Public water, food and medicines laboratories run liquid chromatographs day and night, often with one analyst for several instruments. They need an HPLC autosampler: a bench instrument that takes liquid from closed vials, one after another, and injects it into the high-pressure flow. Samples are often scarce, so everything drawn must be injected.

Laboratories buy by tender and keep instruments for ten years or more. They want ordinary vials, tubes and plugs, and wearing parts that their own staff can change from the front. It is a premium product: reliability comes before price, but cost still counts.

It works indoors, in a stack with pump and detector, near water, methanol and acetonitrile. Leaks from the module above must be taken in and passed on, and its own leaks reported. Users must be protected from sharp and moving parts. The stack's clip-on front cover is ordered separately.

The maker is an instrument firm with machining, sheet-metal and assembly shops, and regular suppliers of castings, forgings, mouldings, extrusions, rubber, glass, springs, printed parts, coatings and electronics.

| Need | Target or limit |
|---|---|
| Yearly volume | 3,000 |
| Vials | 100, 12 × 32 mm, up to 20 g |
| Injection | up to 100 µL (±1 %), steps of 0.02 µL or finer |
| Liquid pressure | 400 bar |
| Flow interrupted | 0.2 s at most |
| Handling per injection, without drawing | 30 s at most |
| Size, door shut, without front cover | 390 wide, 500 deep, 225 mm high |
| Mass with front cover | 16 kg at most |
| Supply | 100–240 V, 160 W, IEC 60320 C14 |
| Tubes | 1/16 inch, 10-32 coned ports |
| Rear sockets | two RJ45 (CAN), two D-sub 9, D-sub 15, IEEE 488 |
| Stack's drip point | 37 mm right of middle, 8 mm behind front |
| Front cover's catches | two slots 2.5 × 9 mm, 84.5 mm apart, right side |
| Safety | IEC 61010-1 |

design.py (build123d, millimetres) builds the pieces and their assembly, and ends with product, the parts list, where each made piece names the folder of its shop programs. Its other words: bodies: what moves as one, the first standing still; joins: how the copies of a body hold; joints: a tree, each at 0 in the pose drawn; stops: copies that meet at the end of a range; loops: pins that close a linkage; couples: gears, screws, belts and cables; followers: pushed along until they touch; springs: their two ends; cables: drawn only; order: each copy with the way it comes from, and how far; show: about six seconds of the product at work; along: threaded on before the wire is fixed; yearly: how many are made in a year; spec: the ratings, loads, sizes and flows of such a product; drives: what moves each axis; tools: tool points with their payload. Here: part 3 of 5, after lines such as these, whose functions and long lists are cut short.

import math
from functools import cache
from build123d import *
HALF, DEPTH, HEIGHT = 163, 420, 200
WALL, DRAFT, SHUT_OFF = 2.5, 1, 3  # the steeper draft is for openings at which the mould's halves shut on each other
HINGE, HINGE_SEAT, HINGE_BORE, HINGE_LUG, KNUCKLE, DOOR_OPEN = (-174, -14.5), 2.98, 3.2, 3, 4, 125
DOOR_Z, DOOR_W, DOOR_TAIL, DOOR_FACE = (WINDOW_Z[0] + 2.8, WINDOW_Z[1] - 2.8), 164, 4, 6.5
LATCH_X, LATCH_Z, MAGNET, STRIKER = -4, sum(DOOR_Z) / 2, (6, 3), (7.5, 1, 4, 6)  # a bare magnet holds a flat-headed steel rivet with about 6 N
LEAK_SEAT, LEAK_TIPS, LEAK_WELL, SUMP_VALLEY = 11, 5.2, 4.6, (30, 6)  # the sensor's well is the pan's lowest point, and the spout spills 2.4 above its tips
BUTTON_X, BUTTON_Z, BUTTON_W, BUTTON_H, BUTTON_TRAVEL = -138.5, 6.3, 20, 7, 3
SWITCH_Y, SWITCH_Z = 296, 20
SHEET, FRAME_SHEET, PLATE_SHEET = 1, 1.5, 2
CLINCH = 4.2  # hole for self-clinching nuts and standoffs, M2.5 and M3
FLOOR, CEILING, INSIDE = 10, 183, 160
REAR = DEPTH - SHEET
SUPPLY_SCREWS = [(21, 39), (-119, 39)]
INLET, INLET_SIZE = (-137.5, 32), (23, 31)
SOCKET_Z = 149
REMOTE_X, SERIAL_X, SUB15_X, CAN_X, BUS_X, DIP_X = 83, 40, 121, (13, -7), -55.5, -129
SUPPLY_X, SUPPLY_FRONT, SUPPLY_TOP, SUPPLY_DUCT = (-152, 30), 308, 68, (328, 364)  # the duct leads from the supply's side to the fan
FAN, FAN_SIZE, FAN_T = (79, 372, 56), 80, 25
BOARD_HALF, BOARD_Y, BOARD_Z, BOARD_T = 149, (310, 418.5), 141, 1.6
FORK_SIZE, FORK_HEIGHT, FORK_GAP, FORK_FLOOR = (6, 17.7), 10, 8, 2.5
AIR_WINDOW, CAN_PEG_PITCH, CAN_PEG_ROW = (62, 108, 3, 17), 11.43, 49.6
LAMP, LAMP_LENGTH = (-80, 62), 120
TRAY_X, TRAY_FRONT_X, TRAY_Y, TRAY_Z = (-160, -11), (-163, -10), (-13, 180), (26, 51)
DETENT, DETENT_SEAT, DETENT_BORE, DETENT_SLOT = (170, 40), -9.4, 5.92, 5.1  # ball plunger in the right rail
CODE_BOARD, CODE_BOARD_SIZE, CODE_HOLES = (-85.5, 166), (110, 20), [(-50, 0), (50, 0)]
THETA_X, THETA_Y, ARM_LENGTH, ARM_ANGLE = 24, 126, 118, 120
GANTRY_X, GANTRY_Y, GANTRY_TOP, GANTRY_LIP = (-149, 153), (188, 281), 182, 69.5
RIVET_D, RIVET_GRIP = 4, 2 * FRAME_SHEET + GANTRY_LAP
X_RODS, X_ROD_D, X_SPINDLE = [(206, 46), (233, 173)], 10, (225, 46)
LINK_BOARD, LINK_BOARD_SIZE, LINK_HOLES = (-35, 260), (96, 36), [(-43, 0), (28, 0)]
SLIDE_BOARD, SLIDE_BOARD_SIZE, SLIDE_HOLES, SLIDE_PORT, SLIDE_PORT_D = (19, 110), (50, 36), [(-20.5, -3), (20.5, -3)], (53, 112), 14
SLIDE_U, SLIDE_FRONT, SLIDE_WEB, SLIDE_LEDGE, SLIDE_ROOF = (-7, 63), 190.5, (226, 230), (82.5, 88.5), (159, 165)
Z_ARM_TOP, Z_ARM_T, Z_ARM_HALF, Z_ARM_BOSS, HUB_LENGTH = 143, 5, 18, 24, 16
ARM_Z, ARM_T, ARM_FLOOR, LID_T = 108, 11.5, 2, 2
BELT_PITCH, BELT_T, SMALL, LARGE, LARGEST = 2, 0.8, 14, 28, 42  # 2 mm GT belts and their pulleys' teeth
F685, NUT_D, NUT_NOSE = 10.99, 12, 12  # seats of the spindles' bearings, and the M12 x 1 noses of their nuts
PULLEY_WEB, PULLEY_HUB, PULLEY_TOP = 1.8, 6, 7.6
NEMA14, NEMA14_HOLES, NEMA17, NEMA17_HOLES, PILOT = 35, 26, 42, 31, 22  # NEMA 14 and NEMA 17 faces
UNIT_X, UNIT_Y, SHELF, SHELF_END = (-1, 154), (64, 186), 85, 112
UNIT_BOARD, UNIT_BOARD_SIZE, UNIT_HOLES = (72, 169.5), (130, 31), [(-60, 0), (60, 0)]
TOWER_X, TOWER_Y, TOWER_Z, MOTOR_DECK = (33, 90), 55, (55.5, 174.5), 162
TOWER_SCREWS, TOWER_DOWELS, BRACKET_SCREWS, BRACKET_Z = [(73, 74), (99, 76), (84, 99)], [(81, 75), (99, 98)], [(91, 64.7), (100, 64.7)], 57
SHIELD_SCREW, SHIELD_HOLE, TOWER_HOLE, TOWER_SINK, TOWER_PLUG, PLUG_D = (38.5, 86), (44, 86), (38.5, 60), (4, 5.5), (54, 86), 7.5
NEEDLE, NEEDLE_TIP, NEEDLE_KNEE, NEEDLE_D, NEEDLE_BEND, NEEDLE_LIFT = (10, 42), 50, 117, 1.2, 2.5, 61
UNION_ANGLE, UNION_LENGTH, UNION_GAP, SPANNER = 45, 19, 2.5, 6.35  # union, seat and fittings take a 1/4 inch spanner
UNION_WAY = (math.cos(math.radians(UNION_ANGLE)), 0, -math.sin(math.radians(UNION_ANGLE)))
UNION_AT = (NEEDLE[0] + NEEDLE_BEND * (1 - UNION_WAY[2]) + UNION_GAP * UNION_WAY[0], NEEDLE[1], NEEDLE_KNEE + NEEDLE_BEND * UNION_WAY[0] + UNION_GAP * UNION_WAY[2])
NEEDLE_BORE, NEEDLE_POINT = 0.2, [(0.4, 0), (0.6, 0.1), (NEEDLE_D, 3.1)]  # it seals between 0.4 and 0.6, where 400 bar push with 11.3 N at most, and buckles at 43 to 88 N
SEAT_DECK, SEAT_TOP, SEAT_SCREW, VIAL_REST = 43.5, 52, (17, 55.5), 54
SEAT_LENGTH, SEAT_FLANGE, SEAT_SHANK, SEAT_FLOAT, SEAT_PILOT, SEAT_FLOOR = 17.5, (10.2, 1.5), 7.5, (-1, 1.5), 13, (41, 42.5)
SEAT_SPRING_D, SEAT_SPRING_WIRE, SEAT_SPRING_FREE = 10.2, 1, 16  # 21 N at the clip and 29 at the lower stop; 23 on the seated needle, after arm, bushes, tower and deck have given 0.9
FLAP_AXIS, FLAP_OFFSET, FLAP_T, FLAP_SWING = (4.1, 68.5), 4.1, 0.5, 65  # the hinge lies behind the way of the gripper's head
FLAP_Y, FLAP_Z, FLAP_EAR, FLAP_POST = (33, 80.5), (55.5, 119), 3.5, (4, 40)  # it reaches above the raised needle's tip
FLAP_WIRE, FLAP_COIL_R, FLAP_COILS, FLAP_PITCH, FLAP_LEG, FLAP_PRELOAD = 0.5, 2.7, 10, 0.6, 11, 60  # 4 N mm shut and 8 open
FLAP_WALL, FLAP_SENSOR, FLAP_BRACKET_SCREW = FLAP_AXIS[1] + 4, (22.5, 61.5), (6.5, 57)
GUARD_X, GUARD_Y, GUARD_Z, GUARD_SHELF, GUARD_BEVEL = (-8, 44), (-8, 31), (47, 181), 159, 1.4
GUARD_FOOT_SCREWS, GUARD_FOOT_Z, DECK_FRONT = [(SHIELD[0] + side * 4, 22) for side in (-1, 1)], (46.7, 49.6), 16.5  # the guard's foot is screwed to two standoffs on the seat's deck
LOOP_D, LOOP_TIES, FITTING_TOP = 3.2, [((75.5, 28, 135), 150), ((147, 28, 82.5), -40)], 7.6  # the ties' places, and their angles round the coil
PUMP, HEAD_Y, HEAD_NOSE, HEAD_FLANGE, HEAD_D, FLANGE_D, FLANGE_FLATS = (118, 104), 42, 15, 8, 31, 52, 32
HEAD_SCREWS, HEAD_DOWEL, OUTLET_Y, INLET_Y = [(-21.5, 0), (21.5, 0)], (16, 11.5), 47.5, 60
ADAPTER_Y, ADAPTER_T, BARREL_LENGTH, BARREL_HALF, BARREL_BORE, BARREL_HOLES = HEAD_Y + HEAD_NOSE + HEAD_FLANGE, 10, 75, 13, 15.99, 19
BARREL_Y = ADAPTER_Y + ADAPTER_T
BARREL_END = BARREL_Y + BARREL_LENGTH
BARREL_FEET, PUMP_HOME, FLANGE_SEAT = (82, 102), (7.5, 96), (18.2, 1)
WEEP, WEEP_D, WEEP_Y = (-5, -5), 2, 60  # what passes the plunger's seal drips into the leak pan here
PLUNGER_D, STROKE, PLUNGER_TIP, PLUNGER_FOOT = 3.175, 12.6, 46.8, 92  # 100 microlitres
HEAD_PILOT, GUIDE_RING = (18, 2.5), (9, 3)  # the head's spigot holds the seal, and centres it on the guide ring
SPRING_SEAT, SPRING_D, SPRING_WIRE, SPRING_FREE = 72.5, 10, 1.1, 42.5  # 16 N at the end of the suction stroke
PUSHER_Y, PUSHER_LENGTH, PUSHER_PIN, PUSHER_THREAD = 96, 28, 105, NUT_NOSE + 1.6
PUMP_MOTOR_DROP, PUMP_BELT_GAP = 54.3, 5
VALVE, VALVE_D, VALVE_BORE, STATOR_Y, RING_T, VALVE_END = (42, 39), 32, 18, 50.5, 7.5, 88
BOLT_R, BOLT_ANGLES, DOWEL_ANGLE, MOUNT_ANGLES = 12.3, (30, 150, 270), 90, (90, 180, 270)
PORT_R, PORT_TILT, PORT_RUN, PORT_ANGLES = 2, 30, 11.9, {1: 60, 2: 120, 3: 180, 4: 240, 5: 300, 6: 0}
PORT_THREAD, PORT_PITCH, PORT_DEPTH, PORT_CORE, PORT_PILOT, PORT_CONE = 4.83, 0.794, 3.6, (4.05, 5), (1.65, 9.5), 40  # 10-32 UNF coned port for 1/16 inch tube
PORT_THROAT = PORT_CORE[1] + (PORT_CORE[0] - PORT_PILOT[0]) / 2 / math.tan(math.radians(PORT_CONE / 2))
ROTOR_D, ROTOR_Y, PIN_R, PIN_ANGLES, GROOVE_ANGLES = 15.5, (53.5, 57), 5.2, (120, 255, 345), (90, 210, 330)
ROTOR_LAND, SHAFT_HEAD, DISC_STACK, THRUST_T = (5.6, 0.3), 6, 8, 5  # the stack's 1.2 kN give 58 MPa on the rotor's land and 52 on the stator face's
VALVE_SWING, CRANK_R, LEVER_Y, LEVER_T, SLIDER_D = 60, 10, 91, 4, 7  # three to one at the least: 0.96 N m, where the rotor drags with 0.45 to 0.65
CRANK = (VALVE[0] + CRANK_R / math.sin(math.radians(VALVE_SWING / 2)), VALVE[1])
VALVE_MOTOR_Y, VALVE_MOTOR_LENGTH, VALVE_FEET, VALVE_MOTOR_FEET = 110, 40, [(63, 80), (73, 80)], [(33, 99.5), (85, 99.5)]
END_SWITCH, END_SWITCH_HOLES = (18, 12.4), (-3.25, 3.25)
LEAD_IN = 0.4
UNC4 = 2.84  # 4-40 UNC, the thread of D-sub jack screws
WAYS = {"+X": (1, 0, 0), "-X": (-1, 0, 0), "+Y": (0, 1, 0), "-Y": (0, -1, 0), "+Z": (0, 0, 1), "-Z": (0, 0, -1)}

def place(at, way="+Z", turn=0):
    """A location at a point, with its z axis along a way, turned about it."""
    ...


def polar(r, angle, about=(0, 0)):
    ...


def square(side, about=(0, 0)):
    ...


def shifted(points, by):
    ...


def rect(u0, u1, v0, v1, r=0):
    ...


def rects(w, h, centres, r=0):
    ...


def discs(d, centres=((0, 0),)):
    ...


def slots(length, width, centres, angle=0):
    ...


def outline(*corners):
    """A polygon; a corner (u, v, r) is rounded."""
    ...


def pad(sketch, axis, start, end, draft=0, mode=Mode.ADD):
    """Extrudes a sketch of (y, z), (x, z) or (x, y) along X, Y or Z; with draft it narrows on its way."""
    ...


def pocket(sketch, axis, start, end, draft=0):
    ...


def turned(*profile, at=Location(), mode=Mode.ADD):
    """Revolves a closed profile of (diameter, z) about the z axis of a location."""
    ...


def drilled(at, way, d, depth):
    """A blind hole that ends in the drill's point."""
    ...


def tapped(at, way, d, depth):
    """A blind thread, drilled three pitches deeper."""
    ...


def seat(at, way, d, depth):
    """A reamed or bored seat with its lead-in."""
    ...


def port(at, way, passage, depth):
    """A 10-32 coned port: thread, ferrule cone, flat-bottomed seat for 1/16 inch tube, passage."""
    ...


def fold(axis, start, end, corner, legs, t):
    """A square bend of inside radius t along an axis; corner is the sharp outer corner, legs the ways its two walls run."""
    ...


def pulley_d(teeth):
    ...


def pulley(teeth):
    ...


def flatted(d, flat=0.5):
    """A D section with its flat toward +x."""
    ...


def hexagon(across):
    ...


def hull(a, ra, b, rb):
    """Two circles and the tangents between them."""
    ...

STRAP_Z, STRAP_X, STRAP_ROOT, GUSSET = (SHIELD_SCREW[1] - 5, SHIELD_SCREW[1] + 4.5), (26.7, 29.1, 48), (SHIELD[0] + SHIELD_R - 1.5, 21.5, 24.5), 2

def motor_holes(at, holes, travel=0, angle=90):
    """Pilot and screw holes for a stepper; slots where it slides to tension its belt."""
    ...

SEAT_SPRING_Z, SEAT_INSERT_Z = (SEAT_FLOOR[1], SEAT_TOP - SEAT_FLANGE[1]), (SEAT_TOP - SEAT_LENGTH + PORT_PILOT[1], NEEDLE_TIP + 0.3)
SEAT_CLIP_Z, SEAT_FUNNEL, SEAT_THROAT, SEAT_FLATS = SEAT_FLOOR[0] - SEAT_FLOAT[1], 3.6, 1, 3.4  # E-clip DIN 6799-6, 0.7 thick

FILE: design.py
SEAT_GROOVE = (6, SEAT_CLIP_Z - 0.75 - SEAT_TOP, SEAT_CLIP_Z - SEAT_TOP)


@cache
def needle_seat_blank():
    (flange, thick), shoulder, guide = SEAT_FLANGE, SEAT_FLOOR[1] - SEAT_FLOAT[0] - SEAT_TOP, SEAT_SPRING_D - 2 * SEAT_SPRING_WIRE - 0.1
    with BuildPart() as p:
        turned((0, -SEAT_LENGTH), (SEAT_SHANK - 0.6, -SEAT_LENGTH), (SEAT_SHANK, 0.3 - SEAT_LENGTH), (SEAT_SHANK, shoulder), (guide, shoulder), (guide, -thick), (flange, -thick), (flange, -0.3), (flange - 0.6, 0), (0, 0))
        pocket(discs(flange) - discs(SEAT_GROOVE[0]), "Z", *SEAT_GROOVE[1:])
    return p.part


@cache
def make_needle_seat():
    """Floats on its spring. The capillary's fitting screws in from below, against a spanner on the two flats, and the tube's end holds the insert up against the throat. Origin at its top."""
    with BuildPart() as p:
        add(needle_seat_blank())
        pocket(rects(2, SEAT_SHANK, [(side * (SPANNER / 2 + 1), 0) for side in (-1, 1)]), "Z", -SEAT_LENGTH, SEAT_FLATS - SEAT_LENGTH)
        port((0, 0, -SEAT_LENGTH), "+Z", SEAT_THROAT, SEAT_LENGTH)
        pocket(discs(PORT_PILOT[0]), "Z", *(z - SEAT_TOP for z in SEAT_INSERT_Z))
        turned((0, 0), (SEAT_FUNNEL, 0), (0, -SEAT_FUNNEL / 2), mode=Mode.SUBTRACT)
    return p.part


@cache
def make_seat_spring():
    with BuildPart() as p:
        pad(discs(SEAT_SPRING_D) - discs(SEAT_SPRING_D - 2 * SEAT_SPRING_WIRE), "Z", 0, SEAT_SPRING_Z[1] - SEAT_SPRING_Z[0])
    return p.part

@cache
def make_seat_adapter():
    """A drip cup with a chimney, which guides the seat, and on which the vial stands while it is pierced. Origin on the needle's axis, on the deck."""
    lug, rest, (under, floor) = (SEAT_SCREW[0] - NEEDLE[0], SEAT_SCREW[1] - NEEDLE[1]), VIAL_REST - SEAT_DECK, (z - SEAT_DECK for z in SEAT_FLOOR)
    with BuildPart() as p:
        pad(hull((0, 0), 7, lug, 3.6), "Z", SHEET, SHEET + 2)
        pad(discs(20), "Z", 0, SEAT_TOP - SEAT_DECK - 0.5, DRAFT)
        pocket(discs(16.6), "Z", SEAT_TOP - SEAT_DECK - 0.5, 2, DRAFT)
        pad(discs(SEAT_PILOT + 0.4), "Z", 2, rest, DRAFT)
        pad(discs(SEAT_PILOT), "Z", 0, under)
        pocket(discs(SEAT_FLANGE[0] + 0.4), "Z", rest, floor, 0.55)
        pocket(discs(SEAT_SHANK + 0.2) + discs(3.4, [lug]), "Z", under, rest)
    return p.part


FLAP_EAR_TOP, FLAP_FOOT = SEAT_DECK + SHEET + FLAP_POST[1] - 0.3, SEAT_DECK + SHEET
FLAP_HEEL, FLAP_SLOT, FLAP_NOSE = (8.5, 90), 4, 115  # its upper leaf starts clear of the gripper's arm, a slot passes the raised needle, and its nose the needle arm


@cache
def make_safety_flap():
    """Shuts the needle's side toward the tray; the gripper's head pushes it open. Its tail is the stop and the sensor's flag. Origin on its hinge axis."""
    t, x, ear, (front, tail), (low, top) = FLAP_T, -FLAP_OFFSET, FLAP_EAR, (y - FLAP_AXIS[1] for y in FLAP_Y), FLAP_Z
    under_strap, over_strap, flag, relief = STRAP_Z[0] - 0.8, STRAP_Z[1] + 0.8, (low + 2, low + 10), 1
    needle, under_tip = -math.sqrt(math.dist(NEEDLE, FLAP_AXIS) ** 2 - FLAP_OFFSET**2), NEEDLE_TIP + NEEDLE_LIFT - 2.5
    near, far, (heel, heel_z) = needle + FLAP_SLOT / 2, needle - FLAP_SLOT / 2, FLAP_HEEL
    with BuildPart() as p:
        pad(outline((front, low, 2), (-ear - relief, low), (-ear - relief, low + 3 * t), (-ear, low + 3 * t), (-ear, low + 2 * t), (ear, low + 2 * t), (ear, flag[0]), (tail - 2 * t, flag[0]), (tail - 2 * t, flag[1]),
                    (ear, flag[1]), (ear, FLAP_EAR_TOP - 2 * t), (-ear, FLAP_EAR_TOP - 2 * t), (-ear, FLAP_EAR_TOP - 3 * t), (-ear - relief, FLAP_EAR_TOP - 3 * t), (-ear - relief, heel_z - 4, 2), (-heel, heel_z, 2), (-heel, top, 2),
                    (near, top, 2), (near, under_tip, 1), (far, under_tip, 1), (far, FLAP_NOSE, 1), (front, FLAP_NOSE, 2),
                    (front, over_strap, 2), (near, over_strap, 1), (near, under_strap, 1), (front, under_strap, 2)), "X", x, x + t)
        for z, way in ((low, 1), (FLAP_EAR_TOP, -1)):
            fold("Y", -ear, ear, (x, z), (1, way), t)
            pad(rect(x + 2 * t, 0, -ear, ear) + (discs(2 * ear) & rect(0, 2 * ear, -2 * ear, 2 * ear)) - discs(FLAP_POST[0] + 0.2), "Z", z, z + way * t)
        fold("Z", *flag, (x, tail), (1, -1), t)
        pad(outline((x + 2 * t, flag[0]), (12.5, flag[0], 1), (12.5, flag[1], 1), (x + 2 * t, flag[1])), "Y", tail - t, tail)
    return p.part


@cache
def make_flap_bracket():
    """Behind the seat: carries the flap's post and sensor, and stops the flap and its spring."""
    t, y, z, stop = SHEET, FLAP_WALL + SHEET, SEAT_DECK, FLAP_AXIS[0] - FLAP_OFFSET + FLAP_T
    left, (root, right), end = UNIT_X[0], (11, 21), FLAP_SENSOR[0] + 5
    with BuildPart() as p:
        pad(outline((left, 52.3, 2), (right, 52.3, 1), (right, y - 2 * t), (root, y - 2 * t), (root, y - 2.5 * t), (root - 1.5, y - 2.5 * t), (root - 1.5, y, 1), (left, y, 2)), "Z", z, z + t)
        fold("X", root, right, (y, z), (-1, 1), t)
        pad(outline((root, z + 2 * t), (right, z + 2 * t), (right, 53, 2), (end, 56.6, 1), (end, 67, 1), (stop, 67), (stop, 60), (root, 56, 2)), "Y", y - t, y)
        pocket(discs(3.2, [SEAT_SCREW, FLAP_BRACKET_SCREW]) + discs(CLINCH, [FLAP_AXIS]), "Z", z, z + t)
        pocket(discs(CLINCH, [FLAP_SENSOR]), "Y", y - t, y)
    return p.part


def leg_lean(wall):
    """The angle by which a leg of the flap's spring leans out to bear on a wall so far from the axis."""
    return math.degrees(math.asin((wall - FLAP_WIRE / 2) / math.hypot(FLAP_LEG, FLAP_COIL_R)) - math.atan2(FLAP_COIL_R, FLAP_LEG))


FLAP_COIL_ENDS = (180 - leg_lean(FLAP_OFFSET - FLAP_T), 90 + leg_lean(FLAP_WALL - FLAP_AXIS[1]))
FLAP_WRAP = 360 * FLAP_COILS + FLAP_COIL_ENDS[0] - FLAP_COIL_ENDS[1]
FLAP_LEG_TIPS = [(*polar(FLAP_LEG, a + turn, polar(FLAP_COIL_R, a)), z) for a, turn, z in zip(FLAP_COIL_ENDS, (90, -90), (0, FLAP_PITCH * FLAP_WRAP / 360))]


@cache
def make_flap_spring():
    with BuildPart() as p:
        pad(discs(2 * FLAP_COIL_R + FLAP_WIRE + 0.04) - discs(2 * FLAP_COIL_R - FLAP_WIRE - 0.04), "Z", -FLAP_WIRE / 2 - 0.02, FLAP_LEG_TIPS[1][2] + FLAP_WIRE / 2 + 0.02)
        for a, tip in zip(FLAP_COIL_ENDS, FLAP_LEG_TIPS):
            root = Vector(*polar(FLAP_COIL_R, a), tip[2])
            turned((0, 0), (FLAP_WIRE, 0), (FLAP_WIRE, FLAP_LEG), (0, FLAP_LEG), at=place(root, tuple(Vector(tip) - root)))
    return p.part


def head_flange():
    return discs(FLANGE_D) & rects(2 * FLANGE_D, FLANGE_FLATS, [(0, 0)])


HEAD_PASSAGE, HEAD_BORE, SEAL_SEAT = (1.2, 14.6), (3.4, 21.5), (7, 3.5)  # diameter and depth
SEAL_BORE = [(SEAL_SEAT[0] + 0.8, 0), (SEAL_SEAT[0] + 0.4, 0.2), (SEAL_SEAT[0], 0.8), SEAL_SEAT]  # bored, with a lead-in for the seal's lip
WEEP_HOLES = [((*WEEP, -HEAD_PILOT[1]), "+Z", WEEP_D, HEAD_PILOT[1] + ADAPTER_Y - WEEP_Y + 1), ((WEEP[0], -FLANGE_FLATS / 2, ADAPTER_Y - WEEP_Y), "+Y", WEEP_D, FLANGE_FLATS / 2 + WEEP[1] + 0.3)]
HEAD_PORTS = [((0, HEAD_D / 2, ADAPTER_Y - OUTLET_Y), "-Y"), ((0, -FLANGE_FLATS / 2, ADAPTER_Y - INLET_Y), "+Y")]


@cache
def metering_head_blank():
    top, pilot, back = HEAD_FLANGE + HEAD_NOSE, HEAD_PILOT[0] - 0.02, -HEAD_PILOT[1]
    with BuildPart() as p:
        turned((0, back), (pilot - 2 * LEAD_IN, back), (pilot, back + LEAD_IN), (pilot, 0), (FLANGE_D, 0), (FLANGE_D, HEAD_FLANGE), (HEAD_D, HEAD_FLANGE), (HEAD_D, top - 0.6), (HEAD_D - 1.2, top), (0, top))
        drilled((0, 0, back), "+Z", *HEAD_BORE)
        turned((0, 0), *SEAL_BORE, (0, SEAL_SEAT[1]), at=Pos(0, 0, back), mode=Mode.SUBTRACT)
    return p.part


@cache
def make_metering_head():
    """Origin in its flange's back face, z toward the front. Solvent comes in ahead of the seal; the dowel only keeps the ports upright."""
    with BuildPart() as p:
        add(metering_head_blank())
        pad(rects(2 * FLANGE_D, FLANGE_FLATS, [(0, 0)]), "Z", -5, 30, mode=Mode.INTERSECT)
        pocket(discs(4.5, HEAD_SCREWS) + discs(3.2, [HEAD_DOWEL]), "Z", 0, HEAD_FLANGE)
        for at, way in HEAD_PORTS:
            port(at, way, *HEAD_PASSAGE)
        for weep in WEEP_HOLES:
            drilled(*weep)
    return p.part


PILOT_SEAT, RING_SEAT, WEEP_DEPTH = HEAD_PILOT[1] + 0.1, HEAD_PILOT[1] + GUIDE_RING[1], 6.3  # from the adapter's front face


@cache
def make_metering_adapter():
    """Origin in its back face, z toward the front. The seats of spigot and guide ring are bored in one set-up."""
    with BuildPart() as p:
        pad(head_flange(), "Z", 0, ADAPTER_T)
        pocket(discs(4, HEAD_SCREWS) + discs(3, [HEAD_DOWEL]) + discs(3.4, square(BARREL_HOLES)) + discs(4), "Z", 0, ADAPTER_T)
        pocket(discs(6, square(BARREL_HOLES)), "Z", ADAPTER_T, ADAPTER_T - 3.3)
        seat((0, 0, ADAPTER_T), "-Z", HEAD_PILOT[0], PILOT_SEAT)
        pocket(discs(GUIDE_RING[0]), "Z", ADAPTER_T, ADAPTER_T - RING_SEAT)
        pocket(hull((0, 0), WEEP_D / 2, WEEP, WEEP_D / 2), "Z", ADAPTER_T, ADAPTER_T - WEEP_DEPTH)  # drains both sides of the guide ring
        pocket(discs(SPRING_D + 0.4), "Z", 0, BARREL_Y - SPRING_SEAT)
    return p.part


def barrel_section(bore):
    return rect(-BARREL_HALF, BARREL_HALF, SHELF - PUMP[1], BARREL_HALF, 1) - discs(bore)


PIN_SLOT = (PUSHER_PIN - BARREL_Y - 0.4, PUSHER_PIN - BARREL_Y + STROKE + 0.4)


@cache
def make_metering_barrel():
    """Origin on the plunger's axis, in its front face."""
    with BuildPart() as p:
        pad(barrel_section(BARREL_BORE - 0.6), "Y", 0, BARREL_LENGTH)
        pocket(discs(FLANGE_SEAT[0]), "Y", BARREL_LENGTH, BARREL_LENGTH - FLANGE_SEAT[1])
        seat((0, BARREL_LENGTH - FLANGE_SEAT[1], 0), "-Y", BARREL_BORE, BARREL_LENGTH)
        for x, z in square(BARREL_HOLES):
            tapped((x, 0, z), "+Y", 3, 7)
            tapped((x, BARREL_LENGTH, z), "-Y", 3, 7)
        for y in BARREL_FEET:
            tapped((0, y - BARREL_Y, SHELF - PUMP[1]), "+Z", 3, 6)
        tapped((PUMP_HOME[0], PUMP_HOME[1] - BARREL_Y, BARREL_HALF), "-Z", 2.5, 4)
        pocket(slots(PIN_SLOT[1] - PIN_SLOT[0] + 3.1, 3.1, [(0, sum(PIN_SLOT) / 2)], 90), "Z", BARREL_HALF, 6)
    return p.part


NUT_CLEAR = PUSHER_THREAD + 1.8  # depth of the tap's hole


@cache
def make_pusher():
    """Carries the nut, and the ball on which the plunger's foot centres. Origin in its front face."""
    d = BARREL_BORE - 0.06
    with BuildPart() as p:
        turned((0, 3), (5, 3), (5, 0), (d - 1, 0), (d, 0.5), (d, PUSHER_LENGTH - 0.5), (d - 1, PUSHER_LENGTH), (NUT_D, PUSHER_LENGTH), (NUT_D, PUSHER_LENGTH - PUSHER_THREAD),
               (NUT_D - 1, PUSHER_LENGTH - PUSHER_THREAD), (NUT_D - 1, PUSHER_LENGTH - NUT_CLEAR), (8.5, PUSHER_LENGTH - NUT_CLEAR), (8.5, 5.5), (0, 5.5))
        pocket(discs(3, [(0, PUSHER_PIN - PUSHER_Y)]), "Y", -9, -3)
    return p.part


@cache
def make_plunger_spring():
    with BuildPart() as p:
        pad(discs(SPRING_D) - discs(SPRING_D - 2 * SPRING_WIRE), "Z", 0, PLUNGER_FOOT - SPRING_SEAT)
    return p.part


@cache
def make_metering_plate():
    """Holds the spindle's bearings in, and carries the motor. Origin on the plunger's axis."""
    motor, half = -PUMP_MOTOR_DROP, NEMA17 / 2
    with BuildPart() as p:
        pad(outline((-BARREL_HALF, BARREL_HALF, 2), (BARREL_HALF, BARREL_HALF, 2), (BARREL_HALF, motor + 27, 3), (half, motor + half, 3), (half, motor - half, 3), (-half, motor - half, 3),
                    (-half, motor + half, 3), (-BARREL_HALF, motor + 27, 3)), "Y", 0, PLATE_SHEET)
        pocket(discs(12.5) + discs(3.4, square(BARREL_HOLES)) + motor_holes((0, motor), NEMA17_HOLES, 1.5), "Y", 0, PLATE_SHEET)
    return p.part


# ---------------------------------------------------------------- injection valve: z toward the front

BOLTS, VALVE_DOWEL = [polar(BOLT_R, a) for a in BOLT_ANGLES], polar(BOLT_R, DOWEL_ANGLE)
MOUNTS, DRIVE_PINS, FACE_PINS = [polar(BOLT_R, a) for a in MOUNT_ANGLES], [polar(PIN_R, a) for a in PIN_ANGLES], [polar(6, a) for a in BOLT_ANGLES]
STATOR_FLANGE, STATOR_PASSAGE, BOLT_HOLE, BOLT_RECESS = 6, (0.5, PORT_RUN + 0.5), 4.3, 8  # the passages are drilled from the sealing face


def port_mouth(number, out=0):
    """A point on a stator port's axis, so far outside its mouth, and the way into it."""
    tilt, run = math.radians(PORT_TILT), PORT_RUN + out
    return (*polar(PORT_R + run * math.sin(tilt), PORT_ANGLES[number]), run * math.cos(tilt)), (*polar(-math.sin(tilt), PORT_ANGLES[number]), -math.cos(tilt))


@cache
def stator_blank(stock=0):
    """With stock on the sealing face, which is ground."""
    with BuildPart() as p:
        turned((0, -stock), (VALVE_D, -stock), (VALVE_D, STATOR_FLANGE - 0.4), (VALVE_D - 0.8, STATOR_FLANGE), (21, STATOR_FLANGE), (21, 8.8), (10, 12), (0, 12))
    return p.part


@cache
def make_stator_head():
    with BuildPart() as p:
        add(stator_blank())
        pocket(discs(BOLT_RECESS, BOLTS), "Z", STATOR_FLANGE, 13)
        pocket(discs(BOLT_HOLE, BOLTS), "Z", 0, STATOR_FLANGE)
        drilled((*VALVE_DOWEL, 0), "+Z", 2.1, 3)
        for at in FACE_PINS:
            drilled((*at, 0), "+Z", 1.6, 1.8)
        for number in PORT_ANGLES:
            port(*port_mouth(number), *STATOR_PASSAGE)
    return p.part


RING_DRAINS, DRAIN_W, DRAIN_DEPTH = (210, 330), 8, 1.2


@cache
def stator_ring_blank():
    with BuildPart() as p:
        turned((VALVE_BORE, 0), (VALVE_D - 0.8, 0), (VALVE_D, 0.4), (VALVE_D, RING_T), (VALVE_BORE, RING_T))
    return p.part


@cache
def make_stator_ring():
    with BuildPart() as p:
        add(stator_ring_blank())
        pocket(discs(BOLT_HOLE, BOLTS) + discs(2, [VALVE_DOWEL]), "Z", 0, RING_T)
        for a in RING_DRAINS:
            pocket(slots(20, DRAIN_W, [polar(BOLT_R, a)], a), "Z", RING_T, RING_T - DRAIN_DEPTH)
    return p.part


BODY_LENGTH, NUT_LENGTH = VALVE_END - STATOR_Y - RING_T, 12


@cache
def valve_body_blank():
    """The bore's rear end is threaded M18 x 1 for the adjusting nut."""
    with BuildPart() as p:
        turned((VALVE_BORE, 0), (VALVE_D - 1, 0), (VALVE_D, 0.5), (VALVE_D, BODY_LENGTH - 0.4), (VALVE_D - 0.8, BODY_LENGTH), (VALVE_BORE, BODY_LENGTH))
    return p.part


@cache
def make_valve_body():
    with BuildPart() as p:
        add(valve_body_blank())
        for at in BOLTS:
            tapped((*at, BODY_LENGTH), "-Z", 4, 8)
        for at in MOUNTS:
            tapped((*at, 0), "+Z", 3, 6)
        drilled((*VALVE_DOWEL, BODY_LENGTH), "-Z", 2.1, 3)
    return p.part


NUT_HOLES, SHAFT_END, CROSS_PIN = [(-6.3, 0), (6.3, 0)], LEVER_Y + LEVER_T + 1, 3


@cache
def make_adjusting_nut():
    """M18 x 1; it loads the disc springs and is the shaft's bearing."""
    with BuildPart() as p:
        turned((8.05, 0), (VALVE_BORE - 1.4, 0), (VALVE_BORE, 0.7), (VALVE_BORE, NUT_LENGTH - 0.7), (VALVE_BORE - 1.4, NUT_LENGTH), (8.05, NUT_LENGTH))
        for at in NUT_HOLES:
            drilled((*at, 0), "+Z", 2, 3)
    return p.part


@cache
def make_valve_shaft():
    """Origin at its rear end."""
    top = SHAFT_END - ROTOR_Y[1]
    with BuildPart() as p:
        turned((0, 0), (5.3, 0), (5.98, 0.35), (5.98, LEVER_T + 1), (7.4, LEVER_T + 1), (8, LEVER_T + 1.3), (8, top - SHAFT_HEAD), (ROTOR_D, top - SHAFT_HEAD), (ROTOR_D, top), (0, top))
        pocket(discs(2, [(0, CROSS_PIN)]), "Y", -4, 4)
        for at in DRIVE_PINS:
            pocket(discs(2, [at]), "Z", top, top - SHAFT_HEAD)
    return p.part


GROOVE_W, GROOVE_DEPTH = 0.5, 0.4


@cache
def make_rotor_seal():
    """Only its raised land touches the stator. Each groove joins two ports."""
    t, (land, high) = ROTOR_Y[1] - ROTOR_Y[0], ROTOR_LAND
    with BuildPart() as p:
        turned((0, 0), (ROTOR_D, 0), (ROTOR_D, t - high - 0.3), (ROTOR_D - 0.6, t - high), (land + 2 * high, t - high), (land, t), (0, t))
        pocket(discs(2.05, DRIVE_PINS), "Z", 0, t)
        with BuildSketch(Plane.XY.offset(t)):
            for a in GROOVE_ANGLES:
                SlotArc(Edge.make_circle(PORT_R, start_angle=a, end_angle=a + VALVE_SWING), GROOVE_W)
        extrude(amount=-GROOVE_DEPTH, mode=Mode.SUBTRACT)
    return p.part


LEVER_HALF = 7


@cache
def make_valve_lever():
    reach = CRANK[0] - VALVE[0] + CRANK_R
    near = CRANK_R / math.tan(math.radians(VALVE_SWING / 2)) - 0.5
    with BuildPart() as p:
        pad(slots(reach + 2 * LEVER_HALF, 2 * LEVER_HALF, [(reach / 2, 0)]), "Z", 0, LEVER_T)
        pocket(discs(6) + slots(reach + 0.3 - near + SLIDER_D + 0.3, SLIDER_D + 0.3, [((reach + 0.3 + near) / 2, 0)]), "Z", 0, LEVER_T)
        pocket(discs(2, [(0, LEVER_T / 2)]), "Y", -LEVER_HALF - 1, LEVER_HALF + 1)
    return p.part


CRANK_D, CRANK_T = 28, 7


@cache
def make_valve_crank():
    with BuildPart() as p:
        turned((5, 0), (CRANK_D - 1, 0), (CRANK_D, 0.5), (CRANK_D, CRANK_T - 0.5), (CRANK_D - 1, CRANK_T), (5, CRANK_T))
        pocket(discs(4, [(CRANK_R, 0)]), "Z", 0, CRANK_T)
        pocket(discs(3, [(0, CRANK_T / 2)]), "X", -CRANK_D / 2, -1)
    return p.part


ROLLER_SEAT = 3.5


@cache
def make_valve_slider():
    """The crank's pin: a ball bearing 683 on its end rolls in the lever's slot."""
    with BuildPart() as p:
        turned((0, -6), (3.4, -6), (4.02, -5.6), (4.02, 0), (6, 0), (6, ROLLER_SEAT - 1), (4, ROLLER_SEAT), (3.005, ROLLER_SEAT), (3.005, 6.7), (2.4, 7), (0, 7))
    return p.part


def on_lever(u, v, side):
    """A point (x, z) beside the lever as it lies at one end of its swing."""
    return polar(side * v, side * VALVE_SWING / 2 + 90, polar(u, side * VALVE_SWING / 2, VALVE))


SWITCH_SCREWS = [on_lever(END_SWITCH[0] + du, END_SWITCH[1], side) for side in (-1, 1) for du in END_SWITCH_HOLES]


def angle_bracket(x0, x1, face, top, toe, feet):
    """An upright with its back at y = face, and a foot toward the front."""
    t, z = PLATE_SHEET, FLOOR + FRAME_SHEET
    pad(outline((x0, z + 2 * t), (x1, z + 2 * t), (x1, top, 4), (x0, top, 4)), "Y", face - t, face)
    fold("X", x0, x1, (face, z), (-1, 1), t)
    pad(outline((x0, face - 2 * t), (x0, toe, 2), (x1, toe, 2), (x1, face - 2 * t)), "Z", z, z + t)
    pocket(discs(3.4, feet), "Z", z, z + t)


@cache
def make_valve_bracket():
    with BuildPart() as p:
        angle_bracket(23, 78, VALVE_END + PLATE_SHEET, 65, 75.5, VALVE_FEET)
        pocket(discs(10, [VALVE]) + discs(3.4, shifted(MOUNTS, VALVE)) + discs(2, SWITCH_SCREWS), "Y", VALVE_END, VALVE_END + PLATE_SHEET)
    return p.part


@cache
def make_valve_motor_bracket():
    with BuildPart() as p:
        angle_bracket(28, 90, VALVE_MOTOR_Y, 61, 95.5, VALVE_MOTOR_FEET)
        pocket(motor_holes(CRANK, NEMA17_HOLES), "Y", VALVE_MOTOR_Y - PLATE_SHEET, VALVE_MOTOR_Y)
    return p.part


# ---------------------------------------------------------------- circuit boards, bare

def board(size, openings):
    with BuildPart() as p:
        pad(rects(*size, [(0, 0)], 1.5), "Z", 0, BOARD_T)
        pocket(openings, "Z", 0, BOARD_T)
    return p.part


MAIN_BOARD, MAIN_BOARD_SIZE = (0, sum(BOARD_Y) / 2), (2 * BOARD_HALF, BOARD_Y[1] - BOARD_Y[0])


@cache
def make_main_board():
    return board(MAIN_BOARD_SIZE, rect(*AIR_WINDOW, 3) + discs(3.2, [(x + side * CAN_PEG_PITCH / 2, CAN_PEG_ROW) for x in CAN_X for side in (-1, 1)]))


@cache
def make_transport_board():
    return board(LINK_BOARD_SIZE, discs(3.2, LINK_HOLES))


@cache
def make_carriage_board():
    return board(SLIDE_BOARD_SIZE, discs(3.2, SLIDE_HOLES))


@cache
def make_sampling_board():
    return board(UNIT_BOARD_SIZE, discs(3.2, UNIT_HOLES))


@cache
def make_tray_code_board():
    return board(CODE_BOARD_SIZE, discs(3.2, CODE_HOLES))


# ---------------------------------------------------------------- bought parts

@cache
def make_pan_screw(d=3, length=6):
    """ISO 7045; with d = 2.2 or 2.9 a thread-forming screw."""
    head, high = {2: (4, 1.6), 2.2: (4.2, 1.8), 2.5: (5, 2.1), 2.9: (5.5, 2.4), 3: (5.6, 2.4), 4: (8, 3.1)}[d]
    point = (0.2 * d, 0.8 * d) if d in (2.2, 2.9) else (0.77 * d, 0.12 * d)
    with BuildPart() as p:
        turned((0, -length), (point[0], -length), (d, point[1] - length), (d, 0), (head, 0), (head, 0.45 * high), (0.6 * head, high), (0, high))
        pocket(rects(0.5 * head, 0.13 * head, [(0, 0)]) + rects(0.13 * head, 0.5 * head, [(0, 0)]), "Z", high, 0.45 * high)
    return p.part


@cache
def make_cap_screw(d=4, length=16):
    head, key = {3: (5.5, 2.5), 4: (7, 3)}[d]
    with BuildPart() as p:
        turned((0, -length), (0.77 * d, -length), (d, 0.12 * d - length), (d, 0), (head, 0), (head, 0.9 * d), (0.9 * head, d), (0, d))
        pocket(hexagon(key), "Z", d, 0.45 * d)
    return p.part


@cache
def make_button_screw(length=5):
    with BuildPart() as p:
        turned((0, -length), (2.3, -length), (3, 0.36 - length), (3, 0), (5.7, 0), (5.7, 0.3), (4.6, 1.1), (2.6, 1.65), (0, 1.65))
        pocket(hexagon(2), "Z", 1.65, 0.6)
    return p.part


@cache
def make_set_screw(length=6):
    with BuildPart() as p:
        turned((0, -length), (2.3, -length), (3, 0.36 - length), (3, 0), (0, 0))
        pocket(hexagon(1.5), "Z", 0, -1.2)
    return p.part


@cache
def make_thumb_screw():
    with BuildPart() as p:
        turned((0, -5), (2.3, -5), (3, -4.6), (3, 0), (8, 0), (8, 5.5), (7, 6), (0, 6))
        pocket(rects(9, 1, [(0, 0)]), "Z", 6, 4.8)
    return p.part


@cache
def make_jack_screw(d=UNC4, across=4.75, high=4.8, bore=UNC4):
    """4-40 UNC for a D-sub plug; M3.5 inside for an IEEE 488 plug."""
    with BuildPart() as p:
        turned((0, -5), (d - 0.7, -5), (d, -4.6), (d, 0), (0, 0))
        pad(hexagon(across), "Z", 0, high)
        pocket(discs(bore), "Z", high, 1)
    return p.part


@cache
def make_shoulder_screw():
    """Origin at its shoulder; the thread is M3."""
    d, length = FLAP_POST
    with BuildPart() as p:
        turned((0, -4.5), (2.3, -4.5), (3, -4.1), (3, 0), (d - 0.02, 0), (d - 0.02, length), (7, length), (7, length + 2.7), (6.4, length + 3), (0, length + 3))
        pocket(hexagon(2), "Z", length + 3, length + 1)
    return p.part


@cache
def make_door_striker():
    head, thick, shank, length = STRIKER
    with BuildPart() as p:
        turned((0, -length), (shank - 0.6, -length), (shank, 0.3 - length), (shank, 0), (head, 0), (head, thick), (0, thick))
    return p.part


@cache
def make_seat_clip():
    """Open toward -y."""
    with BuildPart() as p:
        pad(discs(12) - discs(SEAT_GROOVE[0]) - rect(-2.6, 2.6, -7, 0), "Z", 0, 0.7)
    return p.part


@cache
def make_seat_insert():
    """The needle's point seals in its cone; the soft polymer is pushed into the port's pilot. Origin at its top."""
    d, length = PORT_PILOT[0] + 0.04, SEAT_INSERT_Z[1] - SEAT_INSERT_Z[0]
    with BuildPart() as p:
        turned((NEEDLE_BORE, -length), (d, -length), (d, 0), (SEAT_THROAT, 0), (NEEDLE_BORE, (NEEDLE_BORE - SEAT_THROAT) / 2))
    return p.part


@cache
def make_dowel(d=2, length=6):
    with BuildPart() as p:
        turned((0, 0), (0.8 * d, 0), (d, 0.1 * d), (d, length - 0.1 * d), (0.8 * d, length), (0, length))
    return p.part


@cache
def make_tower_plug():
    with BuildPart() as p:
        turned((0, 0), (PLUG_D - 0.8, 0), (PLUG_D + 0.04, 0.4), (PLUG_D + 0.04, FRAME_SHEET), (0, FRAME_SHEET))
    return p.part


@cache
def make_push_rivet():
    with BuildPart() as p:
        turned((0, -7.5), (2.2, -7.5), (3.6, -5.6), (3.6, -5), (2.96, -5), (2.96, 0), (6, 0), (6, 0.6), (3.5, 1.6), (0, 1.6))
        pocket(rects(1, 5, [(0, 0)]), "Z", -7.5, -0.5)
    return p.part


@cache
def make_ring(bore=4, outside=8, length=3):
    with BuildPart() as p:
        pad(discs(outside) - discs(bore) if bore else discs(outside), "Z", 0, length)
    return p.part


@cache
def make_foot(d=20):
    with BuildPart() as p:
        turned((0, 0), (d, 0), (0.84 * d, SHEET - FLOOR), (0, SHEET - FLOOR))
    return p.part


@cache
def make_circlip(groove=9.6, outside=12.8, t=1):
    with BuildPart() as p:
        pad(discs(outside) - discs(groove) - rect(0, outside, -0.8 * t, 0.8 * t), "Z", 0, t)
    return p.part


@cache
def make_push_on_washer(pin=2.2):
    with BuildPart() as p:
        pad(discs(2.5 * pin) - discs(pin - 0.3) - rects(1.7 * pin, 0.4, [(0, 0)]) - rects(0.4, 1.7 * pin, [(0, 0)]), "Z", 0, 0.2)
    return p.part


@cache
def make_clinch_nut(d=3):
    """Its body stands on z = 0, and its shank lies in the sheet."""
    with BuildPart() as p:
        turned((d, -0.9), (CLINCH, -0.9), (CLINCH, 0), (6.3, 0), (6.3, 1.5), (d, 1.5))
    return p.part


@cache
def make_frame_rivet():
    """As set, with a round head at each end."""
    r, head, high = RIVET_D / 2, 0.875 * RIVET_D, 0.6 * RIVET_D
    with BuildPart() as p:
        with BuildSketch(Plane.XZ):
            with BuildLine():
                Polyline((head, 0), (r, 0), (r, -RIVET_GRIP), (head, -RIVET_GRIP))
                TangentArc((0, -RIVET_GRIP - high), (head, -RIVET_GRIP), tangent=(1, 0))
                Line((0, -RIVET_GRIP - high), (0, high))
                TangentArc((0, high), (head, 0), tangent=(1, 0))
            make_face()
        revolve(axis=Axis.Z)
    return p.part


@cache
def make_earth_stud():
    with BuildPart() as p:
        turned((0, 0), (4, 0), (4, 9.52), (3.1, 10), (0, 10))
    return p.part


@cache
def make_earth_nut():
    with BuildPart() as p:
        pad(hexagon(7), "Z", 0, 3.2)
        turned((4, 0), (7, 0), (8.5, 0.43), (8.5, 2.77), (7, 3.2), (4, 3.2), mode=Mode.INTERSECT)
    return p.part


@cache
def make_earth_lug():
    """The lead leaves along +x."""
    with BuildPart() as p:
        pad(discs(8) + rect(0, 9, -1.8, 1.8) - discs(4.3), "Z", 0, 0.8)
        pad(discs(3.6, [(0, 1.9)]) - discs(2.3, [(0, 1.9)]), "X", 7, 14)
    return p.part


@cache
def make_ball_plunger():
    """Its collar bears on z = 0; the ball looks out along +z."""
    with BuildPart() as p:
        turned((0, -6), (5.4, -6), (6, -5.5), (6, 0), (6.5, 0), (6.5, 1), (5.06, 1), (5.06, -4.2), (0, -4.2))
    return p.part


@cache
def make_grommet(hole=9, bore=5):
    """For 1.5 mm sheet, whose face is z = 0."""
    with BuildPart() as p:
        turned((bore, -1.5), (hole + 3, -1.5, 1), (hole + 3, 0), (hole, 0), (hole, FRAME_SHEET), (hole + 3, FRAME_SHEET), (hole + 3, FRAME_SHEET + 1.5, 1), (bore, FRAME_SHEET + 1.5))
    return p.part


@cache
def make_flanged_outer(bore=7.5, outside=11, width=3, flange=12.5, t=0.8):
    with BuildPart() as p:
        turned((bore, 0), (flange, 0), (flange, t), (outside, t), (outside, width - 0.2), (outside - 0.4, width), (bore, width))
    return p.part


@cache
def make_ball():
    with BuildPart() as p:
        Sphere(2.5)
    return p.part


@cache
def make_stepper(size=NEMA14, length=20, encoder=4):
    """Its face is z = 0 and its body lies below; the lead leaves at +x."""
    holes = NEMA14_HOLES if size == NEMA14 else NEMA17_HOLES
    with BuildPart() as p:
        pad(rects(size, size, [(0, 0)]), "Z", 0, -length)
        chamfer(p.edges().filter_by(Axis.Z), 2.5)
        pocket(rects(size + 2, size + 2, [(0, 0)]) - rects(size - 0.6, size - 0.6, [(0, 0)], 7), "Z", -0.27 * length, -0.75 * length)
        pad(discs(PILOT), "Z", 0, 2)
        if encoder:
            pad(discs(30) + rect(0, size / 2, -7, 7), "Z", -length, -length - encoder)
        pocket(discs(3, square(holes)), "Z", 0, -4.5)
        pocket(discs(5.1), "Z", 2, -5)
        pocket(discs(0.6 * size), "Z", -5, 4 - length)
    return p.part


@cache
def make_rotor(size=NEMA14, length=20, shaft=17):
    with BuildPart() as p:
        pad(discs(0.6 * size - 0.4), "Z", -5.1, 4.1 - length)
        turned((0, -5.1), (5, -5.1), (5, shaft - 0.3), (4.4, shaft), (0, shaft))
        pocket(rect(2, 3, -3, 3), "Z", shaft, max(shaft - 11, 2.1))
    return p.part


@cache
def make_motor_pulley():
    with BuildPart() as p:
        pad(pulley(SMALL), "Z", 0, 8)
        pad(discs(11), "Z", 0, 0.9)
        pad(discs(11), "Z", 7.5, 8)
        pocket(flatted(5.03), "Z", 0, 8)
    return p.part


@cache
def make_belt(span=100, teeth=LARGE, width=6):
    """From a motor's pulley at the origin to one of so many teeth along +x."""
    small, large = pulley_d(SMALL) / 2, pulley_d(teeth) / 2
    with BuildPart() as p:
        pad(hull((0, 0), small + BELT_T, (span, 0), large + BELT_T) - hull((0, 0), small, (span, 0), large), "Z", 7.2 - width, 7.2)
    return p.part


@cache
def make_spindle(length=100, journal=11, flat=8, tail=0, groove=True):
    """An 8 mm lead screw: its thread ends at z = 0, where the 5 mm journal with the pulley's flat begins."""
    with BuildPart() as p:
        end = [(0, -length - tail), (4.4, -length - tail), (5, 0.3 - length - tail), (5, -length)] if tail else [(0, -length)]
        turned(*end, (6.8, -length), (8, 0.8 - length), (8, -0.8), (6.8, 0), (5, 0), (5, journal - 0.3), (4.4, journal), (0, journal))
        pocket(rect(2, 3, -3, 3), "Z", journal, journal - flat)
        if groove:
            pocket(discs(6) - discs(4.8), "Z", journal - PULLEY_TOP + PULLEY_HUB, journal - PULLEY_TOP + PULLEY_HUB + 0.7)  # DIN 471, 5 x 0.6
    return p.part


@cache
def make_spindle_nut():
    """Screwed in by its nose; its collar, with two flats, bears on z = 0."""
    with BuildPart() as p:
        turned((8.06, 2), (15, 2), (15, 0), (NUT_D, 0), (NUT_D, 0.6 - NUT_NOSE), (NUT_D - 1.2, -NUT_NOSE), (8.06, -NUT_NOSE))
        pocket(rects(3, 15, [(-8, 0), (8, 0)]), "Z", 0, 2)
    return p.part


@cache
def make_bush(bore=10):
    """Drawn free: its seat closes it by 0.03, which leaves 0.03 of play on the rod."""
    with BuildPart() as p:
        turned((bore + 0.06, 0), (bore + 1.4, 0), (bore + 2.03, 0.6), (bore + 2.03, 10), (bore + 0.06, 10))
    return p.part


@cache
def make_sensor():
    """Origin under its screw; the eye lies along +x."""
    with BuildPart() as p:
        pad(rect(-3, 13, -3, 3, 0.8), "Z", 0, 2)
        pad(rect(4, 13, -3, 3, 0.8), "Z", 2, 4.5)
        pocket(discs(2.7), "Z", 0, 2)
    return p.part


@cache
def make_fork_sensor():
    """Lies flat; origin under its screw. The pusher's pin runs between its legs, and cuts the beam at the plunger's zero."""
    u, v = -PUMP_HOME[0], PUSHER_PIN - PUMP_HOME[1]
    with BuildPart() as p:
        pad(rect(u - 6.5, 3, -3, 3, 0.8), "Z", 0, 2)
        pad(rect(u - 6.5, u + 6.5, 3, v + 4) - rect(u - 2.5, u + 2.5, v - 3, v + 5), "Z", 0, 4.5)
        pocket(discs(2.7), "Z", 0, 2)
    return p.part

SWITCH_REACH, SWITCH_TRAVEL = END_SWITCH[1] - LEVER_HALF, 1.2  # it trips after 0.6


@cache
def make_microswitch():
    """Origin between its screws; the button points to -y."""
    with BuildPart() as p:
        pad(rect(-6.4, 6.4, 0.6 - SWITCH_REACH, 1.7), "Z", 0, 5.8)
        pocket(discs(2.1, [(u, 0) for u in END_SWITCH_HOLES]), "Z", 0, 5.8)
        pocket(rects(1.3, 3, [(2, 2.9)]), "Y", -SWITCH_REACH, 3.1 - SWITCH_REACH)
    return p.part


@cache
def make_switch_button():
    with BuildPart() as p:
        pad(slots(3, 1.2, [(2, 2.9)], 90), "Y", -SWITCH_REACH, 3 - SWITCH_REACH)
    return p.part


@cache
def make_leak_sensor():
    with BuildPart() as p:
        pad(rects(14.02, 4.02, [(0, 0)]), "Z", 0, 4)
        pad(rects(2, 2, [(-3, 0), (3, 0)]), "Z", 0, LEAK_TIPS - LEAK_SEAT)
    return p.part


@cache
def make_lamp():
    with BuildPart() as p:
        pad(rects(LAMP_LENGTH, 10, [(0, 0)]), "Z", 0, -1.5)
        pad(rects(5, 5, [(x, 0) for x in range(-50, 51, 20)]), "Z", -1.5, -3)
    return p.part


@cache
def make_power_supply():
    """With the IEC 60320 C14 inlet at its back and the mains switch at its front."""
    with BuildPart() as p:
        pad(rect(*SUPPLY_X, SUPPLY_FRONT, REAR, 2), "Z", FLOOR, SUPPLY_TOP)
        pad(rects(INLET_SIZE[0] - 0.6, INLET_SIZE[1] - 0.6, [INLET], 1), "Y", REAR, DEPTH + 2)
        pocket(outline(*shifted([(-8, -12), (4, -12), (8, -8), (8, 8), (4, 12), (-8, 12)], INLET)), "Y", DEPTH + 2, DEPTH - 14)
        pad(rects(4, 2, shifted([(-2, -7), (-2, 7), (2, 0)], INLET)), "Y", DEPTH - 14, DEPTH - 2)
        pocket(discs(4, SUPPLY_SCREWS), "Y", REAR, REAR - 10)
        pocket(rects(6.1, 6.1, [(BUTTON_X, SWITCH_Z)]), "Y", SUPPLY_FRONT, SUPPLY_FRONT + 10 + BUTTON_TRAVEL)
        pocket(slots(36, 3, [(x, 42) for x in range(-100, 11, 10)], 90), "Y", SUPPLY_FRONT, SUPPLY_FRONT + 2)
        pocket(slots(36, 3, [(y, 42) for y in range(SUPPLY_DUCT[0] + 3, SUPPLY_DUCT[1], 5)], 90), "X", SUPPLY_X[1], SUPPLY_X[1] - 2)
    return p.part


@cache
def make_switch_plunger():
    with BuildPart() as p:
        pad(rects(6, 6, [(0, 0)]), "Y", -3.5, SUPPLY_FRONT + 10 - SWITCH_Y)
        pocket(discs(2.98), "Z", -3, 3)
    return p.part


@cache
def make_fan():
    with BuildPart() as p:
        pad(rects(FAN_SIZE, FAN_SIZE, [(0, 0)], 4) - discs(76) - discs(4.3, square(71.5)), "Z", 0, FAN_T)
        pad(discs(32), "Z", 0, FAN_T - 1)
        pad(rects(78, 3, [(0, 0)]) + rects(3, 78, [(0, 0)]), "Z", 0, 2.5)
        for k in range(7):
            with Locations(Rot(0, 0, 360 * k / 7) * Pos(26, 0, 14) * Rot(50, 0, 0)):
                Box(22, 18, 1)
    return p.part


@cache
def make_socket(pitch=25, w=19, h=10, ribbon=False, male=False):
    """A right-angle D-sub, female or male, or the 24-way micro ribbon of IEEE 488. Origin in the back wall's inner face, z outward, -y up."""
    down = SOCKET_Z - BOARD_Z - BOARD_T
    shell = lambda less: outline((less - w / 2 + 0.6, less - h / 2 + 0.6, 1.5), (w / 2 - 0.6 - less, less - h / 2 + 0.6, 1.5), (w / 2 - 2 - less, h / 2 - 0.6 - less, 1.5), (less - w / 2 + 2, h / 2 - 0.6 - less, 1.5))
    contacts = discs(1, [(2.77 * (k - (n - 1) / 2), y) for n, y in ((round((w - 5) / 2.77), -1.4), (round((w - 5) / 2.77) - 1, 1.4)) for k in range(n)])
    with BuildPart() as p:
        pad(rect(-pitch / 2 - 3, pitch / 2 + 3, -down, down), "Z", 0, -13.5)
        pad(shell(0 if ribbon or male else 0.45), "Z", 0, 6)  # a female D-sub's shell is 7.9 high
        pocket(shell(0.7) if ribbon or male else contacts, "Z", 6, 1)
        if ribbon:
            pad(rect(-15, 15, -3.6, 3.6) - rect(-13.3, 13.3, -1.8, 1.8), "Z", 1, 5.5)
        elif male:
            pad(contacts, "Z", 1, 5)
        pocket(discs(3 if ribbon else UNC4, [(-pitch / 2, 0), (pitch / 2, 0)]), "Z", 0, -6)
    return p.part


@cache
def make_foam_sensor():
    """A fork light barrier that stands on the main board; its beam crosses the gap along y."""
    with BuildPart() as p:
        pad(rects(*FORK_SIZE, [(0, 0)]), "Z", 0, FORK_HEIGHT)
        pocket(rects(FORK_SIZE[0], FORK_GAP, [(0, 0)]), "Z", FORK_HEIGHT, FORK_FLOOR)
    return p.part


@cache
def make_can_socket():
    down = SOCKET_Z - BOARD_Z - BOARD_T
    with BuildPart() as p:
        pad(rect(-8, 8, -7.4, down), "Z", 1.5, -15)
        pocket(rect(-5.9, 5.9, -5, 2) + rect(-3, 3, 2, 4.8), "Z", 1.5, -11)
    return p.part


@cache
def make_dip_switch():
    down = SOCKET_Z - BOARD_Z - BOARD_T
    with BuildPart() as p:
        pad(rect(-11.5, 11.5, -2, down), "Z", -1.5, -10)
        pad(rects(1.5, 2, [(2.54 * (k - 3.5), 1) for k in range(8)]), "Z", -1.5, 0.8)
    return p.part


@cache
def make_plunger():
    """Sapphire rod in a steel foot. Origin at its tip."""
    foot = PLUNGER_FOOT - PLUNGER_TIP
    with BuildPart() as p:
        turned((0, 0), (PLUNGER_D - 0.6, 0), (PLUNGER_D, 0.5), (PLUNGER_D, foot - 10), (7.6, foot - 10), (7.6, foot), (11, foot), (11, foot + 2), (0, foot + 2))
    return p.part


@cache
def make_plunger_seal():
    """Drawn free: plunger and bore press each lip in by 0.15."""
    d, length = SEAL_SEAT
    with BuildPart() as p:
        turned((PLUNGER_D + 0.02, 0), (d, 0), (d, 1.3), (d + 0.3, 2.8), (d - 0.1, length), (d - 0.9, length), (d - 1, 1.3), (PLUNGER_D + 1, 1.3), (PLUNGER_D + 0.9, length), (PLUNGER_D + 0.1, length),
               (PLUNGER_D - 0.3, 2.8), (PLUNGER_D + 0.02, 1.3))
    return p.part


@cache
def make_stator_face():
    """Only the raised land of its back touches the stator head."""
    t, (land, high) = ROTOR_Y[0] - STATOR_Y, ROTOR_LAND
    with BuildPart() as p:
        turned((0, 0), (VALVE_BORE - 0.1, 0), (VALVE_BORE - 0.1, t - high), (land + 2 * high, t - high), (land, t), (0, t))
        pocket(discs(STATOR_PASSAGE[0], [polar(PORT_R, a) for a in PORT_ANGLES.values()]), "Z", 0, t)
        pad(discs(1.5, FACE_PINS), "Z", t - high, t + 1.5)
    return p.part


@cache
def make_disc_springs():
    """Four nested pairs, face to face; 8.6 long when free."""
    pair, cone = 1.8, 0.2
    step = (DISC_STACK - pair - cone) / 3
    with BuildPart() as p:
        for k in range(4):
            a, b = (k * step, k * step + cone)[:: 1 if k % 2 == 0 else -1]
            turned((8.2, a), (16, b), (16, b + pair), (8.2, a + pair))
    return p.part


FERRULE = [(0, -7.6), (PORT_PILOT[0] + 2 * (PORT_THROAT - 7.6) * math.tan(math.radians(PORT_CONE / 2)), -7.6), (PORT_CORE[0] - 0.4, -PORT_CORE[1] - 0.2 / math.tan(math.radians(PORT_CONE / 2))), (PORT_CORE[0] - 0.4, -3.6), (PORT_THREAD, -3.3)]


@cache
def make_fitting():
    """10-32 nut with its ferrule, which lies in the port's cone; 1/4 inch hexagon. Origin at the port's mouth, z outward."""
    with BuildPart() as p:
        turned(*FERRULE, (PORT_THREAD, 2.6), (0, 2.6))
        pad(hexagon(6.35), "Z", 2.6, FITTING_TOP)
        pocket(discs(PORT_PILOT[0]), "Z", -PORT_PILOT[1], FITTING_TOP)
    return p.part


@cache
def make_finger_fitting(length=10, bore=1.65):
    """10-32, tightened by hand; without a bore it is a plug."""
    with BuildPart() as p:
        turned(*FERRULE, (PORT_THREAD, 4), (8.6, 6), (8.6, 5.6 + length), (7.8, 6 + length), (0, 6 + length))
        pocket(discs(1.2, [polar(4.5, 30 * k) for k in range(12)]), "Z", 6.5, 6 + length)
        if bore:
            pocket(discs(bore), "Z", -PORT_PILOT[1], 6 + length)
            pocket(discs(5), "Z", 6 + length, 2 + length)
    return p.part


@cache
def make_cable_tie():
    with BuildPart() as p:
        pad(slots(2 * LOOP_D + 2, LOOP_D + 2, [(0, 0)]) + rect(LOOP_D, LOOP_D + 3.6, -2, 2) - slots(2 * LOOP_D + 0.4, LOOP_D + 0.4, [(0, 0)]), "Z", -1.5, 1.5)
    return p.part


# ---------------------------------------------------------------- assembly

def aimed(at, way, toward):
    """Like place, with x toward a point."""
    return Plane(Vector(at), x_dir=Vector(toward) - Vector(at), z_dir=WAYS[way]).location


def on_x(x, points, way):
    return [place((x, y, z), way) for y, z in points]


def on_y(y, points, way):
    return [place((x, y, z), way) for x, z in points]


def on_z(z, points, way="+Z"):
    return [place((x, y, z), way) for x, y in points]


def on_valve(y, turn=0):
    return place((VALVE[0], y, VALVE[1]), "-Y", turn)


def on_pump(y, way="-Y", turn=0):
    return place((PUMP[0], y, PUMP[1]), way, turn)


def in_port(number):
    at, way = port_mouth(number)
    return on_valve(STATOR_Y) * place(at, tuple(-c for c in way))


def out_of(number):
    return tuple(Plane(in_port(number)).z_dir)


TIES = [Pos(*at) * Rot(0, -angle, 0) for at, angle in LOOP_TIES]
SLIDE = Pos(THETA_X, 0, 0)
Z_ARM = Pos(THETA_X, THETA_Y, Z_ARM_TOP)
ARM = Pos(THETA_X, THETA_Y, 0) * Rot(0, 0, ARM_ANGLE)
DOOR = Pos(*HINGE, DOOR_Z[0]) * Rot(0, 0, -DOOR_OPEN)
UNION = Plane(UNION_AT, x_dir=(-UNION_WAY[2], 0, UNION_WAY[0]), z_dir=UNION_WAY).location
PUMP_MOTOR = (PUMP[0], PUMP[1] - PUMP_MOTOR_DROP)
X_BELT, Z_BELT, THETA_BELT, GRIP_BELT, NEEDLE_BELT, PUMP_BELT = GANTRY_X[0] - 2.6, SLIDE_ROOF[1] + 1.2, -8.8, ARM_Z + 2.8, MOTOR_DECK + 2.2, BARREL_END + PUMP_BELT_GAP
GEAR_LEVEL, CRANK_Y, CRANK_TURN = ARM_Z + ARM_FLOOR + 0.2, LEVER_Y + 7, 270 - VALVE_SWING / 2
X_THREAD = (GANTRY_X[0] + 0.8, GANTRY_X[1] - 0.8)
NEEDLE_THREAD = (BRACKET_Z + FRAME_SHEET + 0.8, NEEDLE_BELT - 0.4)
BOARD_SEAT = FLOOR + 6
GUARD_FOOT_TOP = GUARD_FOOT_Z[1] - (GUARD_FOOT_SCREWS[0][1] - GUARD_Y[0]) * math.tan(math.radians(0.6))
DETENT_DRAFT = (DETENT[1] - TRAY_Z[0]) * math.tan(math.radians(SHUT_OFF))
DETENT_BALL = TRAY_X[1] + (TRAY_Z[1] - DETENT[1]) * math.tan(math.radians(DRAFT)) + math.sqrt(2.5**2 - (DETENT_SLOT / 2 - DETENT_DRAFT) ** 2)
FLAP_SPRING = Pos(*FLAP_AXIS, FLAP_Z[0] + FLAP_T + FLAP_WIRE / 2 + 0.05)
CARRIAGE = SLIDE * place((SLIDE_BOARD[0], SLIDE_WEB[0] + 6, SLIDE_BOARD[1]), "+Y", 180)

if __name__ == "__main__":
    m3x5, m3x6, m3x8, m3x10 = (make_pan_screw(3, length) for length in (5, 6, 8, 10))
    m25x5, m25x6, m4x8 = make_pan_screw(2.5, 5), make_pan_screw(2.5, 6), make_pan_screw(4, 8)
    st22, st22_long, st29, st29_long = make_pan_screw(2.2, 6.5), make_pan_screw(2.2, 9.5), make_pan_screw(2.9, 6.5), make_pan_screw(2.9, 9.5)
    small_motor, large_motor, large_rotor = make_stepper(), make_stepper(NEMA17, 38, 0), make_rotor(NEMA17, 38, 13)
    f685_outer, f685_inner = make_flanged_outer(), make_ring(5, 7.4, 3)
    x_bearings = [place((X_THREAD[0], *X_SPINDLE), "-X"), place((X_THREAD[1], *X_SPINDLE), "+X")]
